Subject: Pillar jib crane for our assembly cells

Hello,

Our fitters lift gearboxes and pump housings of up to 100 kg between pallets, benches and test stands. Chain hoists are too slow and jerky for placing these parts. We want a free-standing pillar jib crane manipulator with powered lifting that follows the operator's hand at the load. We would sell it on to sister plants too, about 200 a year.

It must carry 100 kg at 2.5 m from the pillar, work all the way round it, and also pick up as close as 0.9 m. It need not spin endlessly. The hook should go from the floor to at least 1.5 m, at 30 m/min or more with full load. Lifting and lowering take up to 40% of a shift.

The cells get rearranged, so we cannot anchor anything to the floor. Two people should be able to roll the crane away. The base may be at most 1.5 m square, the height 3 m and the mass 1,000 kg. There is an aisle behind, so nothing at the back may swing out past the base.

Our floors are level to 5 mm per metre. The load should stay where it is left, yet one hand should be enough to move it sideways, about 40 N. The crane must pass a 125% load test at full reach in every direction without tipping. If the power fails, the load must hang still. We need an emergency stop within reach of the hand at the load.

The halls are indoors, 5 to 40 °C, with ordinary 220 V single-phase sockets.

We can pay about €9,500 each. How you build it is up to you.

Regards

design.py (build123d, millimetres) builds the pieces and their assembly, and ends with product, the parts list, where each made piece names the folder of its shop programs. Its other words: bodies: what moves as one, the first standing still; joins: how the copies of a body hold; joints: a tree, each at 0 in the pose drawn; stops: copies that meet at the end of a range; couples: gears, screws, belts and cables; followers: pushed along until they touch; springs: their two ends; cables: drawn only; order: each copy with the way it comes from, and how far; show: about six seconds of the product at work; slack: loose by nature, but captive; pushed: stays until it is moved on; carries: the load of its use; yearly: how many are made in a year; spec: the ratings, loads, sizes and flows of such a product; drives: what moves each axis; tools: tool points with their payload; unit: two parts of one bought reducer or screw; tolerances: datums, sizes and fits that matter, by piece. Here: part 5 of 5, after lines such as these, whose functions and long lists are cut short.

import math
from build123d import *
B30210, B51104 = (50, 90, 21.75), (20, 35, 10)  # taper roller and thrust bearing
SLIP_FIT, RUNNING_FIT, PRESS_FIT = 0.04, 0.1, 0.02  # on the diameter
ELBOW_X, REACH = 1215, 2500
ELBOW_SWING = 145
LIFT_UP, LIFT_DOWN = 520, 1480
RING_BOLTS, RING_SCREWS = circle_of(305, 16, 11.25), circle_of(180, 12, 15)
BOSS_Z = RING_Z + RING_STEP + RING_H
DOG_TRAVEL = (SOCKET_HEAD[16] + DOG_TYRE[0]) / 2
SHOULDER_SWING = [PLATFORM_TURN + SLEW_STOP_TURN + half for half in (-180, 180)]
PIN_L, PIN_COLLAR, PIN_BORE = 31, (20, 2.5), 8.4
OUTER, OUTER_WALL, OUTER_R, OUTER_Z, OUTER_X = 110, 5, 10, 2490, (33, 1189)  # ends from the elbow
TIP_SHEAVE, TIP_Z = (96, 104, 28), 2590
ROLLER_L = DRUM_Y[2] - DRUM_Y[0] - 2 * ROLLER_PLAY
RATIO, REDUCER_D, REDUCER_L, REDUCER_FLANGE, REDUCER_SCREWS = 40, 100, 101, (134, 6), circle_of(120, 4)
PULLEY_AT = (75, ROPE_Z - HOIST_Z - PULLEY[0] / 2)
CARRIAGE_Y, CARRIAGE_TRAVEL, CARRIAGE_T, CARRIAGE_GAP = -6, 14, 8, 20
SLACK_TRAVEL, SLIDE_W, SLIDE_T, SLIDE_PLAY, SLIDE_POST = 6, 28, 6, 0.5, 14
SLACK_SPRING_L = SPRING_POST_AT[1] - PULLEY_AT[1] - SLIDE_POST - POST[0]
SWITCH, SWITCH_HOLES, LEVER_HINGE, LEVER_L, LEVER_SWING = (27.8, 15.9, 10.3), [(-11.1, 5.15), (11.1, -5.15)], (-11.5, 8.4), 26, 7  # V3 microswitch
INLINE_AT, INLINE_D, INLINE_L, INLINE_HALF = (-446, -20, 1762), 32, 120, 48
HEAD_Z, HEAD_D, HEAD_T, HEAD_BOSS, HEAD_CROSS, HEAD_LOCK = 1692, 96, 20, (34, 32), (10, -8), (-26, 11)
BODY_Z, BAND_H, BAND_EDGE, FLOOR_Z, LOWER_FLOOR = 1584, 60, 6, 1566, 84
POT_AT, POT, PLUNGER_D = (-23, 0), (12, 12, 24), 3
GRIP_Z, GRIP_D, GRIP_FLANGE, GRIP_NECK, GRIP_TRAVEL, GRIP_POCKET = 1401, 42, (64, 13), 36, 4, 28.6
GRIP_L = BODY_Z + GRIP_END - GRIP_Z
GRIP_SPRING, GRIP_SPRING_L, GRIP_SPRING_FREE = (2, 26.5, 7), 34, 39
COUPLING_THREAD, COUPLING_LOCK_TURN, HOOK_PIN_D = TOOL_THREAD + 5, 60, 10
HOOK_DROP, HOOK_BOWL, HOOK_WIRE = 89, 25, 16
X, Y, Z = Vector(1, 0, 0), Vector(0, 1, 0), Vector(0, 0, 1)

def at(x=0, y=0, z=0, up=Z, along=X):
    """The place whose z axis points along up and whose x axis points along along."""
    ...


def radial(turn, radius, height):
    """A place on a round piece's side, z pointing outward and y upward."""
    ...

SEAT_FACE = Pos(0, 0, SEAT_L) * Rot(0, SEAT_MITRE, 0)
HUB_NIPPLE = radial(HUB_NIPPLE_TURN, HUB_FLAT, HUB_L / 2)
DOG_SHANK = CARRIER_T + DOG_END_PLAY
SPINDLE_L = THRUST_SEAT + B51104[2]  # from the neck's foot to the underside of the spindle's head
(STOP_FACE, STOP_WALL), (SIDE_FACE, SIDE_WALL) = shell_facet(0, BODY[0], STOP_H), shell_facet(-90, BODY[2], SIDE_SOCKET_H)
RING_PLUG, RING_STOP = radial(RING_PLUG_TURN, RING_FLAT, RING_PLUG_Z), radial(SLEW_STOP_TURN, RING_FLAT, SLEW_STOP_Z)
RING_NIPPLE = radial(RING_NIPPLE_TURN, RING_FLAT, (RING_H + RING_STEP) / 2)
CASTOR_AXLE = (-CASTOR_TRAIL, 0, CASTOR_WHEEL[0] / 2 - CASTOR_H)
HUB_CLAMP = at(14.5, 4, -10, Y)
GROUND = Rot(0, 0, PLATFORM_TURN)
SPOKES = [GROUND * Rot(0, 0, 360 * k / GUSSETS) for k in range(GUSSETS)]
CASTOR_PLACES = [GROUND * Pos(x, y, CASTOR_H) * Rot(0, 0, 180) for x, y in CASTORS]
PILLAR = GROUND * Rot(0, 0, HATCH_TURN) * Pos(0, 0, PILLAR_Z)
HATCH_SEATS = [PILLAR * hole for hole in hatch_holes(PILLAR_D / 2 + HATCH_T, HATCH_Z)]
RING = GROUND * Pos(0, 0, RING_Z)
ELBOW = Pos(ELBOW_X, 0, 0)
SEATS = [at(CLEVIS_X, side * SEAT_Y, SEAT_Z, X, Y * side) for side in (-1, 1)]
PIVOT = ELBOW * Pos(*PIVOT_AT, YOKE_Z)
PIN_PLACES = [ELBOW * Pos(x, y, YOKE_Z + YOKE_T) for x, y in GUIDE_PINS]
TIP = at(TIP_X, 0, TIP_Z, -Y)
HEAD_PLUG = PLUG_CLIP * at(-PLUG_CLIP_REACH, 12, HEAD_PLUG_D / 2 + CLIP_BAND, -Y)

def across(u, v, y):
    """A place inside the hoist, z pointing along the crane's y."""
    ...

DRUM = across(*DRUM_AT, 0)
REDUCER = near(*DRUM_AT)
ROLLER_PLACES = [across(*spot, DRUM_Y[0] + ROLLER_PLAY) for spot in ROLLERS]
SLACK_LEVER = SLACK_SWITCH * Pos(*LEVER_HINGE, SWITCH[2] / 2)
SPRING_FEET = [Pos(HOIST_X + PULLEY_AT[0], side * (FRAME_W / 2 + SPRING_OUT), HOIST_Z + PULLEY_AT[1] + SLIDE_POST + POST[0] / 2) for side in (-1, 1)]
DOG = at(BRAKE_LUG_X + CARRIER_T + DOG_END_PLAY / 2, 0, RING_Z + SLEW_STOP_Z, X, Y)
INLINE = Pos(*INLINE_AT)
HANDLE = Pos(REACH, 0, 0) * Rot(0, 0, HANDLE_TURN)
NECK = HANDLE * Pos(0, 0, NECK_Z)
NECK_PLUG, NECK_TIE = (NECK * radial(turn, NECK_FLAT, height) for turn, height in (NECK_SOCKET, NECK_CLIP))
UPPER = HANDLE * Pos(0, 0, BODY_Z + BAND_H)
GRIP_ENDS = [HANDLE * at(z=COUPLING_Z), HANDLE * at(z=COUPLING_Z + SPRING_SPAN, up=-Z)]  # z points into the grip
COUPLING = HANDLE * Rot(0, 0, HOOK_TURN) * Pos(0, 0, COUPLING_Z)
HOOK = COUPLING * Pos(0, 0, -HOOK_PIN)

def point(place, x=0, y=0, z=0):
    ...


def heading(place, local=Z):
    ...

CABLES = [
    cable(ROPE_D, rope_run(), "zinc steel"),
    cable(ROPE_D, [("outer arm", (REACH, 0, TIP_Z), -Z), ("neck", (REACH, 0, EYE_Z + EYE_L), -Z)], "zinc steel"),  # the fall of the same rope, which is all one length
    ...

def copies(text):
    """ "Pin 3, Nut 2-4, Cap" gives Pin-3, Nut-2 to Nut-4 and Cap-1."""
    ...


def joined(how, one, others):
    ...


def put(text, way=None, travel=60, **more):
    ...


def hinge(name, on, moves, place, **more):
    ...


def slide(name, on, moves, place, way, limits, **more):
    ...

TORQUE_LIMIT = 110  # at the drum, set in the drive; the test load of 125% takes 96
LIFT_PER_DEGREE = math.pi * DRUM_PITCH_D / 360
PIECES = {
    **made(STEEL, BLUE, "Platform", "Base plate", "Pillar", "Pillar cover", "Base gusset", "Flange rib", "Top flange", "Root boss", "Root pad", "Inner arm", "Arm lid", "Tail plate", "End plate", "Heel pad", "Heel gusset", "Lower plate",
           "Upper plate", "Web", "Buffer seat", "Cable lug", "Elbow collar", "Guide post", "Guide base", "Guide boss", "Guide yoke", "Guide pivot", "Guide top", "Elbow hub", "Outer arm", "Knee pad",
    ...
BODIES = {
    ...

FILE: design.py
    **{f"wheel {k}": copies(f"Castor wheel {k}") for k in range(1, 5)},
    "inner arm": copies("""Slewing inner race, Race screw 1-12, Root boss, Root pad, Inner arm, Arm lid, Lid bolt 1-4, Arm grommet, Tail plate, End plate, Heel pad, Heel gusset 1-2, Lower plate, Upper plate, Web,
        Buffer seat 1-2, Buffer 1-2, Buffer screw 1-4, Cable lug, Elbow collar, Collar bolt 1-8, Elbow shaft, Elbow cap, Shaft screw 1-4, Cap bolt 1-4, Preload sleeve, Shaft nut, Taper cone 1-2, Friction pad 1-4,
        Pad washer 1-4, Shoulder spring stack, Elbow spring stack 1-3, Friction screw 1-4, Jam nut 1-8, Guide post, Guide base, Guide boss, Pivot bush, Guide screw 1-4, Lug gland, Mount plate, Dowel 1-2, Mount bolt 1-6,
        Hoist foot, Nose rib 1-2, Front band, Rear band, Seam bar 1-2, Band screw 1-4, Motor side, Drive side, Brake carrier, Brake lug, Foot bolt 1-6, Rope outlet, Outlet screw 1-3, Hoist cover 1-2, Cover screw 1-8,
        Drum outer ring, Bearing housing, Housing screw 1-4, Reducer housing, Reducer screw 1-4, Motor stator, Motor brake, Motor encoder, Motor screw 1-4, Spring post 1-2, Slack spring 1-2, Switch, Switch screw 1-2,
        Servo drive, Safety relay, Power supply, Breaker, Braking resistor, Unit screw 1-10, Earth terminal, Earth screw, Board standoff 1-4, Control board, Board screw 1-4, Side grommet 1-8, Front grommet 1-2, Cable bush,
        Cable gland, Gland nut, Limit switch, Limit screw 1-3, Roller pin 1-3, Roller screw 1-3"""),
    "stop dog": copies("Stop dog, Dog tyre, Dog washer, Dog screw"),
    **{f"roller {k}": copies(f"Rope roller {k}") for k in range(1, 4)},
    "inline connector": copies("Inline connector 1-2, Inline nut"),
    "outer arm": copies("""Elbow hub, Taper cup 1-2, Lip seal 1-2, Outer arm, Knee pad, Knee gusset, End cap, Cheek 1-2, Rope keeper, Tip inner ring 1-2, Tip spacer 1-2, Tip axle, Axle circlip, Arm clip, Cable clip 1,
        Grease nipple 2, Clip screw 1-3, Connector clip, Edge clip, Head socket, Head plug"""),
    "drum": copies("Drum, Drum ring, Ring screw 1-6, Rope screw 1-2, Drum key, End washer, Drum screw, Drum inner ring, Reducer output, Limit crank"),
    "rotor": copies("Motor rotor, Reducer input, Hub clamp screw"),
    "slack frame": copies("Guide bar 1-2, Slide plate 1-2, Bar screw 1-4, Stop sleeve 1-2, Spring post 3-4"),
    "carriage": copies("Carriage cheek 1-2, Carriage post 1-2, Carriage screw 1-4"),
    "pulley": copies("Guide pulley, Pulley bush"),
    "slack lever": copies("Switch lever"),
    "guide": copies("Guide yoke, Guide pivot, Pivot circlip, Guide pin 1-2, Guide inner ring 1-4, Guide spacer 1-2, Pin circlip 1-2, Guide top, Pin screw 1-2"),
    "near sheave": copies("Guide sheave 1, Guide outer ring 1-2"),
    "far sheave": copies("Guide sheave 2, Guide outer ring 3-4"),
    "tip sheave": copies("Tip sheave, Tip outer ring 1-2"),
    "neck": copies("""Rope eye, Swivel cap, Rope sleeve, Cross screw, Neck screw 1-4, Neck, Neck socket, Neck plug, Cable clip 2, Tie spacer, Tie screw, Swivel outer ring, Thrust housing washer, Slip ring stator,
        Slip ring screw 1-3"""),
    "handle": copies("""Swivel inner ring, Thrust shaft washer, Spindle, Slip ring rotor, Handle head, Head lock screw, Load cell, Load shaft, Cell lock screw 1-2, Upper shell, Stop button, Side socket, Panel nut 1-2, Column 1-4, Body band,
        Display, Push button 1-2, Button nut 1-2, Handle board, Potentiometer, Lower shell, Shell screw 1-4, Sensor collar, Hand sensor, Collar screw 1-3, Grip spring 1-2, Snap ring 1-2, Coupling, Coupling lock screw, Hook pin, Hook circlip"""),
    "stop head": copies("Stop head"),
    "grip": copies("Grip, Grip ring, Grip circlip, Ball bush 1-2"),
    "lower cup": copies("Spring cup 1"), "upper cup": copies("Spring cup 2"),
    "plunger": copies("Potentiometer plunger"),
    "hook": copies("Hook, Hook latch, Eye bolt, Test weight"),
}

JOINS = [  # all welds are MAG fillet welds
    *joined("weld", "Pillar", "Base plate, Top flange, Base gusset 1-8, Flange rib 1-8"), *joined("weld", "Base plate", "Base gusset 1-8"), *joined("weld", "Top flange", "Flange rib 1-8"),
    *joined("weld", "Inner arm", "Root pad, Tail plate, End plate, Heel pad, Upper plate"), *joined("weld", "Root pad", "Root boss"), *joined("weld", "Heel gusset 1-2", "Heel pad, End plate"),
    *joined("weld", "End plate", "Lower plate, Upper plate, Web, Buffer seat 1-2"), *joined("weld", "Web", "Lower plate, Upper plate"), *joined("weld", "Upper plate", "Cable lug, Guide post"),
    *joined("weld", "Outer arm", "Elbow hub, Knee pad, End cap, Cheek 1-2"), *joined("weld", "Knee gusset", "Elbow hub, Knee pad"), *joined("weld", "Rope keeper", "Cheek 1-2"),
    *joined("weld", "Front band", "Motor side, Drive side, Seam bar 1-2, Nose rib 1-2, Hoist foot"), *joined("weld", "Mount plate", "Nose rib 1-2, Hoist foot"), *joined("weld", "Seam bar 1-2", "Motor side, Drive side"),
    *joined("weld", "Brake carrier", "Brake lug"), *joined("weld", "Guide base", "Guide boss"), *joined("weld", "Guide yoke", "Guide pivot"),
    *joined("press", "Guide base, Guide boss", "Pivot bush"), *joined("snap", "Pivot circlip", "Guide pivot"), *joined("press", "Stop dog", "Dog tyre"),
    *joined("press", "Grip", "Ball bush 1-2"), *joined("snap", "Snap ring 1-2", "Load shaft"),
    *joined("press", "Elbow hub", "Taper cup 1-2, Lip seal 1-2"), *joined("press", "Guide sheave 1", "Guide outer ring 1-2"), *joined("press", "Guide sheave 2", "Guide outer ring 3-4"),
    *joined("press", "Tip sheave", "Tip outer ring 1-2"), *joined("press", "Drum", "Drum inner ring"), *joined("press", "Guide pulley", "Pulley bush"), *joined("press", "Mount plate", "Dowel 1-2"),
    *joined("press", "Neck", "Swivel outer ring"), *joined("snap", "Grip circlip", "Grip"), *joined("clamp", "Reducer input", "Motor rotor"), *joined("clamp", "Cheek", "Edge clip"),
    *joined("glue", "Spindle", "Slip ring rotor"),  # a bead of silicone, which drives the rotor without straining it
    *joined("press", "Neck socket", "Neck plug"),  # this plug and the one on the head are pushed home and held by their screw rings
    *joined("glue", "Body band", "Display"), *joined("solder", "Handle board", "Potentiometer"), *joined("rests", "Mains plug", "Platform"),
    *joined("snap", "Axle circlip", "Tip axle"), *joined("press", "Guide bar", "Stop sleeve 1-2"), *joined("press", "Mount plate", "Cable bush"), *joined("press", "Spindle", "Thrust shaft washer"), *joined("clamp", "Connector clip", "Head plug"),
]

SIDEWAYS = Vector(heading(COUPLING, Y))
ORDER = [
    put("Platform"),
    *[put(f"Castor plate {k}, Castor fork {k}, Castor wheel {k}", -Z) for k in range(1, 5)],
    put("Castor bolt 1-16", -Z),
    {"group": "pillar", "steps": [put("Base plate"), put("Pillar", Z), put("Top flange", Z),
                                  *[put(f"Base gusset {k + 1}, Flange rib {k + 1}", heading(spoke, X)) for k, spoke in enumerate(SPOKES)]]},
    put("@pillar", Z), put("Base bolt 1-12", Z),
    put("Pillar cover", heading(PILLAR, X)), *[put(f"Hatch screw {k}", heading(seat)) for k, seat in enumerate(HATCH_SEATS, 1)],
    {"group": "inner arm", "steps": [
        put("Inner arm"), put("Root pad, Heel pad", -Z), put("Root boss", -Z), put("Tail plate", -X), put("End plate", X), put("Heel gusset 1-2", -Z), put("Lower plate", X), put("Web", X), put("Buffer seat 1-2", X),
        put("Upper plate", Z), put("Cable lug, Guide post", Z), put("Lug gland", -X, 20), put("Arm grommet", Z, 20), put("Arm lid", Z), put("Lid bolt 1-4", Z),
        *[step for k, seat in enumerate(SEATS) for step in (put(f"Buffer {k + 1}", heading(seat * SEAT_FACE)), put(f"Buffer screw {2 * k + 1}-{2 * k + 2}", heading(seat * SEAT_FACE)))],
        put("Elbow collar", path=[[0, 0, 20], [260, 0, 0]]), put("Collar bolt 2-7", Z, 30),
        put("Slewing inner race, Slewing outer race", -Z), put("Race screw 1-12", -Z), put("Filling plug", heading(RING * RING_PLUG)),
        put("Stop spacer", heading(RING * RING_STOP)), put("Stop post", heading(RING * RING_STOP)), put("Grease nipple 1", heading(RING * RING_NIPPLE))]},
    put("@inner arm", Z), *[put(f"Flange bolt {k}", path=[[0, 0, -45], heading(GROUND, Vector(*spot) * 2)]) for k, spot in enumerate(RING_BOLTS, 1)],
    {"group": "tip sheave", "steps": [put("Tip sheave"), put("Tip inner ring 1, Tip outer ring 1", Y), put("Tip inner ring 2, Tip outer ring 2", -Y)]},
    {"group": "outer arm", "steps": [
        put("Outer arm"), put("Elbow hub", -X), put("Knee pad", -Z), put("Knee gusset", X), put("End cap", X), put("Cheek 1", -Y), put("Cheek 2", Y), put("Rope keeper", X),
        put("Taper cup 1, Taper cone 1", -Z), put("Lip seal 1", -Z), put("Taper cup 2, Taper cone 2", Z), put("Lip seal 2", Z),
        put("@tip sheave", Z, 120), put("Tip spacer 1-2", Z, 80), put("Tip axle", -Y, 140), put("Axle circlip", Y, 20),
        put("Grease nipple 2", heading(HUB_NIPPLE)), put("Arm clip", Z), put("Clip screw 1", Z), put("Edge clip", Z)]},
    put("@outer arm", X, 200), put("Collar bolt 1", path=[[0, 0, 30], [0, 100, 0]]), put("Collar bolt 8", path=[[0, 0, 30], [0, -100, 0]]),
    {"group": "elbow shaft", "steps": [put("Elbow shaft"), put("Elbow cap", Z), put("Shaft screw 1-4", Z)]},
    put("Friction pad 2-4", Z), put("Pad washer 2-4", Z), put("Elbow spring stack 1-3", Z), put("@elbow shaft", Z, 260), put("Cap bolt 1-4", Z), put("Preload sleeve", -Z), put("Shaft nut", -Z),
    put("Friction screw 2-4", Z), put("Jam nut 3, Jam nut 5, Jam nut 7", Z), put("Jam nut 4, Jam nut 6, Jam nut 8", Z),
    *[{"group": f"sheave {k}", "steps": [put(f"Guide sheave {k}"), put(f"Guide inner ring {2 * k - 1}, Guide outer ring {2 * k - 1}", -Z), put(f"Guide spacer {k}", Z),
                                        put(f"Guide inner ring {2 * k}, Guide outer ring {2 * k}", Z)]} for k in (1, 2)],
    *[{"group": f"pin {k}", "steps": [put(f"Guide pin {k}"), put(f"@sheave {k}", Z), put(f"Pin circlip {k}", Z, 20)]} for k in (1, 2)],
    {"group": "yoke", "steps": [put("Guide yoke"), put("Guide pivot", -Z)]},
    {"group": "rope guide", "steps": [put("Guide base"), put("Guide boss", -Z), put("Pivot bush", Z), put("@yoke", Z), put("Pivot circlip", -Z, 20)]},
    put("@rope guide", Z), put("Guide screw 1-4", Z), put("@pin 1", Z), put("@pin 2", Z), put("Guide top", Z), put("Pin screw 1-2", Z),
    {"group": "carriage", "steps": [put("Guide pulley"), put("Pulley bush", Y)]},
    {"group": "carriage frame", "steps": [put("Carriage cheek 1"), put("Carriage post 1-2", Y), put("Carriage screw 1-2", -Y), put("@carriage", Y), put("Carriage cheek 2", Y), put("Carriage screw 3-4", Y)]},
    {"group": "drum", "steps": [put("Drum"), put("Rope screw 1-2", Y), put("Drum inner ring, Drum outer ring", Y), put("Drum ring", -Y), put("Ring screw 1-6", -Y)]},
    {"group": "stop dog", "steps": [put("Stop dog"), put("Dog tyre", X, 30)]},
    {"group": "gear motor", "steps": [put("Reducer housing, Reducer input, Reducer output"), put("Drum key", X, 20), put("Motor stator, Motor brake, Motor encoder, Motor rotor", -Y), put("Motor screw 1-4", -Y, 30),
                                      put("Hub clamp screw", heading(REDUCER * HUB_CLAMP), 70)]},
    {"group": "swing brake", "steps": [put("Brake carrier"), put("Brake lug", -Z), put("Friction screw 1", -X), put("Jam nut 1", -X), put("Jam nut 2", -X), put("Shoulder spring stack", X, 30), put("Pad washer 1", X, 30), put("Friction pad 1", X, 30),
                                       put("@stop dog", X, 30), put("Dog washer", -X, 30), put("Dog screw", -X, 30)]},
    {"group": "hoist", "steps": [
        put("Front band"), put("Seam bar 1-2", -X), put("Motor side", -Y), put("Drive side", Y), put("Hoist foot", -Z), put("Nose rib 1-2", X), put("Mount plate", X), put("Dowel 1-2", X),
        put("Side grommet 1-4", -Y, 20), put("Side grommet 5-8", Y, 20), put("Front grommet 1", path=[[20, 0, 0], [0, 0, 260]]), put("Front grommet 2", X, 20),
        put("Cable bush", path=[[-35, 0, 0], [0, 0, 260]]), put("Cable gland", -Z, 20), put("Gland nut", Z, 20),
        put("@carriage frame", -X, 320), put("Stop sleeve 1-2", -X, 320), put("Guide bar 1-2", Y, 200), put("Slide plate 1", -Y), put("Slide plate 2", Y), put("Bar screw 1-2", -Y, 20), put("Bar screw 3-4", Y, 20),
        put("Spring post 1, Spring post 3", -Y), put("Spring post 2, Spring post 4", Y), put("Slack spring 1", -Y), put("Slack spring 2", Y), put("Switch, Switch lever", Y), put("Switch screw 1-2", Y),
        put("Rope roller 3", -X, 320), put("Roller pin 3", Y, 160), put("Roller screw 3", -Y, 30),
        put("@drum", -X, 260), put("@gear motor", -Y, 200), put("Reducer screw 1-4", -Y, 30), put("Bearing housing", Y), put("Housing screw 1-4", Y), put("End washer", Y), put("Drum screw", Y),
        put("Rope roller 1-2", -X, 120), put("Roller pin 1-2", Y, 160), put("Roller screw 1-2", -Y, 30), put("Limit switch, Limit crank", Y), put("Limit screw 1-3", Y, 30),
        put("Power supply, Breaker, Earth terminal", -Y, 200), put("Unit screw 1-4, Earth screw", -Y, 30), put("Servo drive, Safety relay", Y), put("Unit screw 7-10", Y, 30),
        put("Board standoff 1-4", Y), put("Control board", Y), put("Board screw 1-4", Y),
        put("Rear band", -X, 160), put("Band screw 1-2", -Z, 20), put("Band screw 3-4", Z), put("Rope outlet", X, 120), put("Outlet screw 1-3", X),
        put("@swing brake", -Z), put("Foot bolt 1-6", Z, 30), put("Braking resistor", Z, 180), put("Unit screw 5-6", -X, 30), put("Hoist cover 1", -Y, 200), put("Hoist cover 2", Y, 200),
        put("Cover screw 2, Cover screw 4, Cover screw 5, Cover screw 7", Z), put("Cover screw 1, Cover screw 3, Cover screw 6, Cover screw 8", -Z)]},
    put("@hoist", -X, 100), put("Mount bolt 1-6", X, 35),
    {"group": "upper shell", "steps": [put("Upper shell"), put("Stop button, Stop head", heading(UPPER * STOP_FACE)), put("Panel nut 1", heading(UPPER * STOP_FACE, -Z), 30),
                                       put("Side socket", heading(UPPER * SIDE_FACE)), put("Panel nut 2", heading(UPPER * SIDE_FACE, -Z), 18)]},
    {"group": "body band", "steps": [put("Body band"), put("Display", heading(HANDLE, -X), 20), put("Push button 1-2", heading(HANDLE, X)), put("Button nut 1-2", heading(HANDLE, -X), 25)]},
    {"group": "handle board", "steps": [put("Handle board"), put("Potentiometer, Potentiometer plunger", Z)]},
    {"group": "grip sleeve", "steps": [put("Grip"), put("Ball bush 1", -Z, 80), put("Ball bush 2", Z, 80)]},
    {"group": "grip", "steps": [put("Sensor collar"), put("Hand sensor", Z), put("Lower shell", Z), put("Collar screw 1-3", Z), put("@grip sleeve", -Z), put("Grip ring", Z), put("Grip circlip", Z, 20)]},
    {"group": "spindle", "steps": [put("Spindle"), put("Thrust shaft washer", -Z)]},  # the spindle's head stands on the anvil, and a sleeve presses the bare washer home
    {"group": "handle", "steps": [
        put("Neck"), put("Swivel inner ring, Swivel outer ring", -Z), put("Thrust housing washer", Z, 80), put("@spindle", Z, 100), put("Handle head", -Z),
        put("Head lock screw", heading(HANDLE * radial(HEAD_LOCK[0], 0, 0))), put("Slip ring stator, Slip ring rotor", Z), put("Slip ring screw 1-3", Z), put("Neck socket", heading(NECK_PLUG)),
        put("Swivel cap", Z), put("Neck screw 1-4", Z), put("Load cell", -Z), put("Load shaft", -Z), put("Cell lock screw 1-2", heading(HANDLE, X), 20),
        put("@upper shell", -Z, 340), put("Column 1-4", -Z), put("@body band", -Z, 300),
        put("Grip spring 2", -Z, 260), put("Spring cup 2", -Z, 260), put("Snap ring 2", -Z, 260), put("@handle board", -Z, 260), put("@grip", -Z, 260), put("Shell screw 1-4", -Z, 40),
        put("Snap ring 1", -Z, 90), put("Spring cup 1", -Z, 90), put("Grip spring 1", -Z, 90), put("Coupling", -Z),
        put("Coupling lock screw", heading(COUPLING * radial(COUPLING_LOCK_TURN, 0, 0))), put("Hook, Hook latch", -Z), put("Hook pin", -SIDEWAYS), put("Hook circlip", SIDEWAYS, 20),
        put("Rope eye", Z), put("Rope sleeve", Z, 120), put("Cross screw", heading(HANDLE, -Y))]},
    {"group": "head connector", "steps": [put("Head socket"), put("Head plug", heading(HEAD_PLUG), 20), put("Connector clip", heading(HEAD_PLUG), 40)]},
    put("@head connector", -Y), put("Clip screw 3", -Y),
    put("Cable clip 1", Y), put("Clip screw 2", Y), put("@handle", -Z, 150),
    put("Neck plug", heading(NECK_PLUG), 30), put("Tie spacer", heading(NECK_TIE), 30), put("Cable clip 2", heading(NECK_TIE), 30), put("Tie screw", heading(NECK_TIE), 30),
    put("Inline connector 1-2, Inline nut", -X), put("Mains plug", Z),
    put("Eye bolt", along="Hook-1"), put("Test weight", -Z),
]

product = {
    "name": "Intelligent pillar jib crane",
    "yearly": 200,
    "pieces": PIECES,
    "bodies": BODIES,
    "joins": JOINS,
    "joints": [
        hinge("shoulder", "ground", "inner arm", Pos(0, 0, BOSS_Z), range=SHOULDER_SWING, holds_by=copies("Friction pad 1, Top flange")),
        slide("stop dog", "inner arm", "stop dog", DOG * Pos(0, 0, -DOG_SHANK / 2), Y, [-DOG_TRAVEL, DOG_TRAVEL]),
        hinge("elbow", "inner arm", "outer arm", ELBOW * Pos(0, 0, OUTER_Z), range=[-ELBOW_SWING, ELBOW_SWING], holds_by=copies("Friction pad 2, Elbow hub")),
        hinge("drum", "inner arm", "drum", DRUM, range=[-LIFT_UP / LIFT_PER_DEGREE, LIFT_DOWN / LIFT_PER_DEGREE]),
        hinge("rotor", "inner arm", "rotor", DRUM),
        {"name": "lift", "type": "cord", "on": "outer arm", "moves": "neck", "at": [REACH, 0, TIP_Z], "axis": [0, 0, -1], "range": [-LIFT_UP, LIFT_DOWN]},  # the hook meets a level floor 1,220 down, where the slack switch stops it
        hinge("swivel", "neck", "handle", NECK),
        slide("grip", "handle", "grip", HANDLE * Pos(0, 0, GRIP_Z + GRIP_L / 2), Z, [-GRIP_TRAVEL, GRIP_TRAVEL], holds_by="hand"),  # let go, its springs bring it back to the middle
        *[slide(cup, "handle", cup, end * Pos(0, 0, GRIP_SPRING_L), heading(end, -Z), [0, GRIP_TRAVEL]) for cup, end in zip(("lower cup", "upper cup"), GRIP_ENDS)],
        slide("plunger", "handle", "plunger", HANDLE * Pos(*POT_AT, BODY_Z), Z, [-GRIP_TRAVEL, GRIP_TRAVEL]),
        slide("stop", "handle", "stop head", UPPER * STOP_FACE, heading(UPPER * STOP_FACE, -Z), [0, 4]),
        hinge("hook", "handle", "hook", HOOK * at(up=Y), slack=True),  # its latch is hinged and sprung as sold, and drawn shut
        # The rope holds the slack frame down, keeps the floating carriage in line with itself, and turns pulley, rollers and sheaves; they stand here as free joints
        slide("slack", "inner arm", "slack frame", across(*PULLEY_AT, 0), Z, [0, SLACK_TRAVEL - 0.02], holds_by="load"),
        slide("carriage", "slack frame", "carriage", across(*PULLEY_AT, CARRIAGE_Y), Y, [-CARRIAGE_TRAVEL - CARRIAGE_Y, CARRIAGE_TRAVEL - CARRIAGE_Y], holds_by="load"),
        hinge("pulley", "carriage", "pulley", across(*PULLEY_AT, CARRIAGE_Y)),
        *[hinge(f"roller {k}", "inner arm", f"roller {k}", place * Pos(0, 0, ROLLER_L / 2)) for k, place in enumerate(ROLLER_PLACES, 1)],
        hinge("slack lever", "inner arm", "slack lever", SLACK_LEVER, range=[0, LEVER_SWING]),
        hinge("guide", "inner arm", "guide", PIVOT),
        hinge("near sheave", "guide", "near sheave", PIN_PLACES[0] * Pos(0, 0, PIN_L / 2)),
        hinge("far sheave", "guide", "far sheave", PIN_PLACES[1] * Pos(0, 0, PIN_L / 2)),
        hinge("tip sheave", "outer arm", "tip sheave", TIP),
        *[hinge(f"castor {k}", "ground", f"castor {k}", place * Pos(0, 0, -10), holds_by=copies(f"Castor fork {k}, Castor plate {k}")) for k, place in enumerate(CASTOR_PLACES, 1)],
        *[hinge(f"wheel {k}", f"castor {k}", f"wheel {k}", place * at(*CASTOR_AXLE, Y), holds_by=copies(f"Castor wheel {k}, Castor fork {k}")) for k, place in enumerate(CASTOR_PLACES, 1)],
        {"name": "supply lead", "type": "ball", "on": "inner arm", "moves": "inline connector", "at": point(INLINE, 0, 0, INLINE_L), "axis": [0, 0, 1], "slack": True},
    ],
    "stops": [
        *[{"joint": "shoulder", "at": end, "between": copies("Dog tyre, Stop post")} for end in SHOULDER_SWING],
        *[{"joint": "stop dog", "at": end, "between": copies("Stop dog, Brake lug")} for end in (-DOG_TRAVEL, DOG_TRAVEL)],
        {"joint": "lower cup", "at": 0, "between": copies("Spring cup 1, Snap ring 1")}, {"joint": "upper cup", "at": 0, "between": copies("Spring cup 2, Snap ring 2")},
        {"joint": "elbow", "at": -ELBOW_SWING, "between": copies("Outer arm, Buffer 1")}, {"joint": "elbow", "at": ELBOW_SWING, "between": copies("Outer arm, Buffer 2")},
        {"joint": "grip", "at": -GRIP_TRAVEL, "between": copies("Grip, Coupling")}, {"joint": "grip", "at": GRIP_TRAVEL, "between": copies("Grip, Sensor collar")},
        {"joint": "slack", "at": 0, "between": copies("Guide bar, Motor side")}, {"joint": "slack", "at": SLACK_TRAVEL - 0.02, "between": copies("Guide bar, Motor side")},
        {"joint": "carriage", "at": -CARRIAGE_TRAVEL - CARRIAGE_Y, "between": copies("Carriage cheek 1, Stop sleeve 1")},
        {"joint": "carriage", "at": CARRIAGE_TRAVEL - CARRIAGE_Y, "between": copies("Carriage cheek 2, Stop sleeve 2")},
    ],
    "couples": [
        {"follows": "rotor", "drive": "drum", "ratio": RATIO, "between": copies("Reducer input, Reducer output"), "unit": True},
        {"follows": "lift", "drive": "drum", "ratio": LIFT_PER_DEGREE, "drum": "Drum-1"},  # the hook also rises or sinks a few mm as the elbow folds
        {"follows": "guide", "drive": "elbow", "ratio": 0.5, "cable": True},  # the rope turns the yoke by half the fold, and 15 degrees more to either side
    ],
    "followers": [
        {"joint": "slack lever", "between": copies("Switch lever 1, Slide plate 2"), "toward": 1},
        {"joint": "stop dog", "between": copies("Dog tyre, Stop post"), "pushed": True},
        {"joint": "lower cup", "between": copies("Spring cup 1, Ball bush 1"), "toward": -1},
        {"joint": "upper cup", "between": copies("Spring cup 2, Ball bush 2"), "toward": -1},
        {"joint": "plunger", "between": copies("Potentiometer plunger, Grip ring"), "toward": -1},
    ],
    "springs": [
        *[{"copy": f"Slack spring-{k + 1}", "from": ["slack frame", point(foot)], "to": ["inner arm", point(foot, 0, 0, SLACK_SPRING_L)]} for k, foot in enumerate(SPRING_FEET)],
        *[{"copy": f"Grip spring-{k + 1}", "from": ["handle", point(GRIP_ENDS[k])], "to": [cup, point(GRIP_ENDS[k], 0, 0, GRIP_SPRING_L)]} for k, cup in enumerate(("lower cup", "upper cup"))],
    ],
    # 3.2 N m x 40 at 94% is 120, which the drive caps for the crane's stability; 3000 rpm / 40 lifts 35 m/min
    "drives": [{"joint": "drum", "by": copies("Motor stator, Motor rotor"), "rated": TORQUE_LIMIT, "peak": TORQUE_LIMIT, "speed": 450, "brake": True}],
    "tools": [{"on": "Hook-1", "at": point(HOOK, 0, 0, -HOOK_DROP - HOOK_BOWL + HOOK_WIRE / 2), "payload_kg": 100}],
    "carries": [{"on": ["Hook-1"], "newtons": 1000}],
    # The thrust washer's seat is tight at both limits, so that the washer stays on as the spindle is lowered into the neck
    "tolerances": {"Spindle": {"features": [{"at": [(B51104[0] + PRESS_FIT) / 2, 0, SPINDLE_L - B51104[2] / 2], "size": "h6"}]}},
    "cables": CABLES,
    "order": ORDER,
    "show": [
        {"move": {"grip": 3}, "seconds": 0.3}, {"move": {"drum": -240}, "seconds": 0.9},
        {"move": {"grip": 0, "shoulder": 45, "elbow": -100, "swivel": 60}, "seconds": 1.6},
        {"move": {"grip": -3}, "seconds": 0.3}, {"move": {"drum": 700}, "seconds": 1.8},
        {"move": {"grip": 3, "drum": 0}, "seconds": 1.4}, {"move": {"grip": 0, "shoulder": -20, "elbow": 55, "swivel": -40}, "seconds": 1.7},
    ],
    "spec": {"grams": 847000, "volts": 220, "watts": 1000},
}
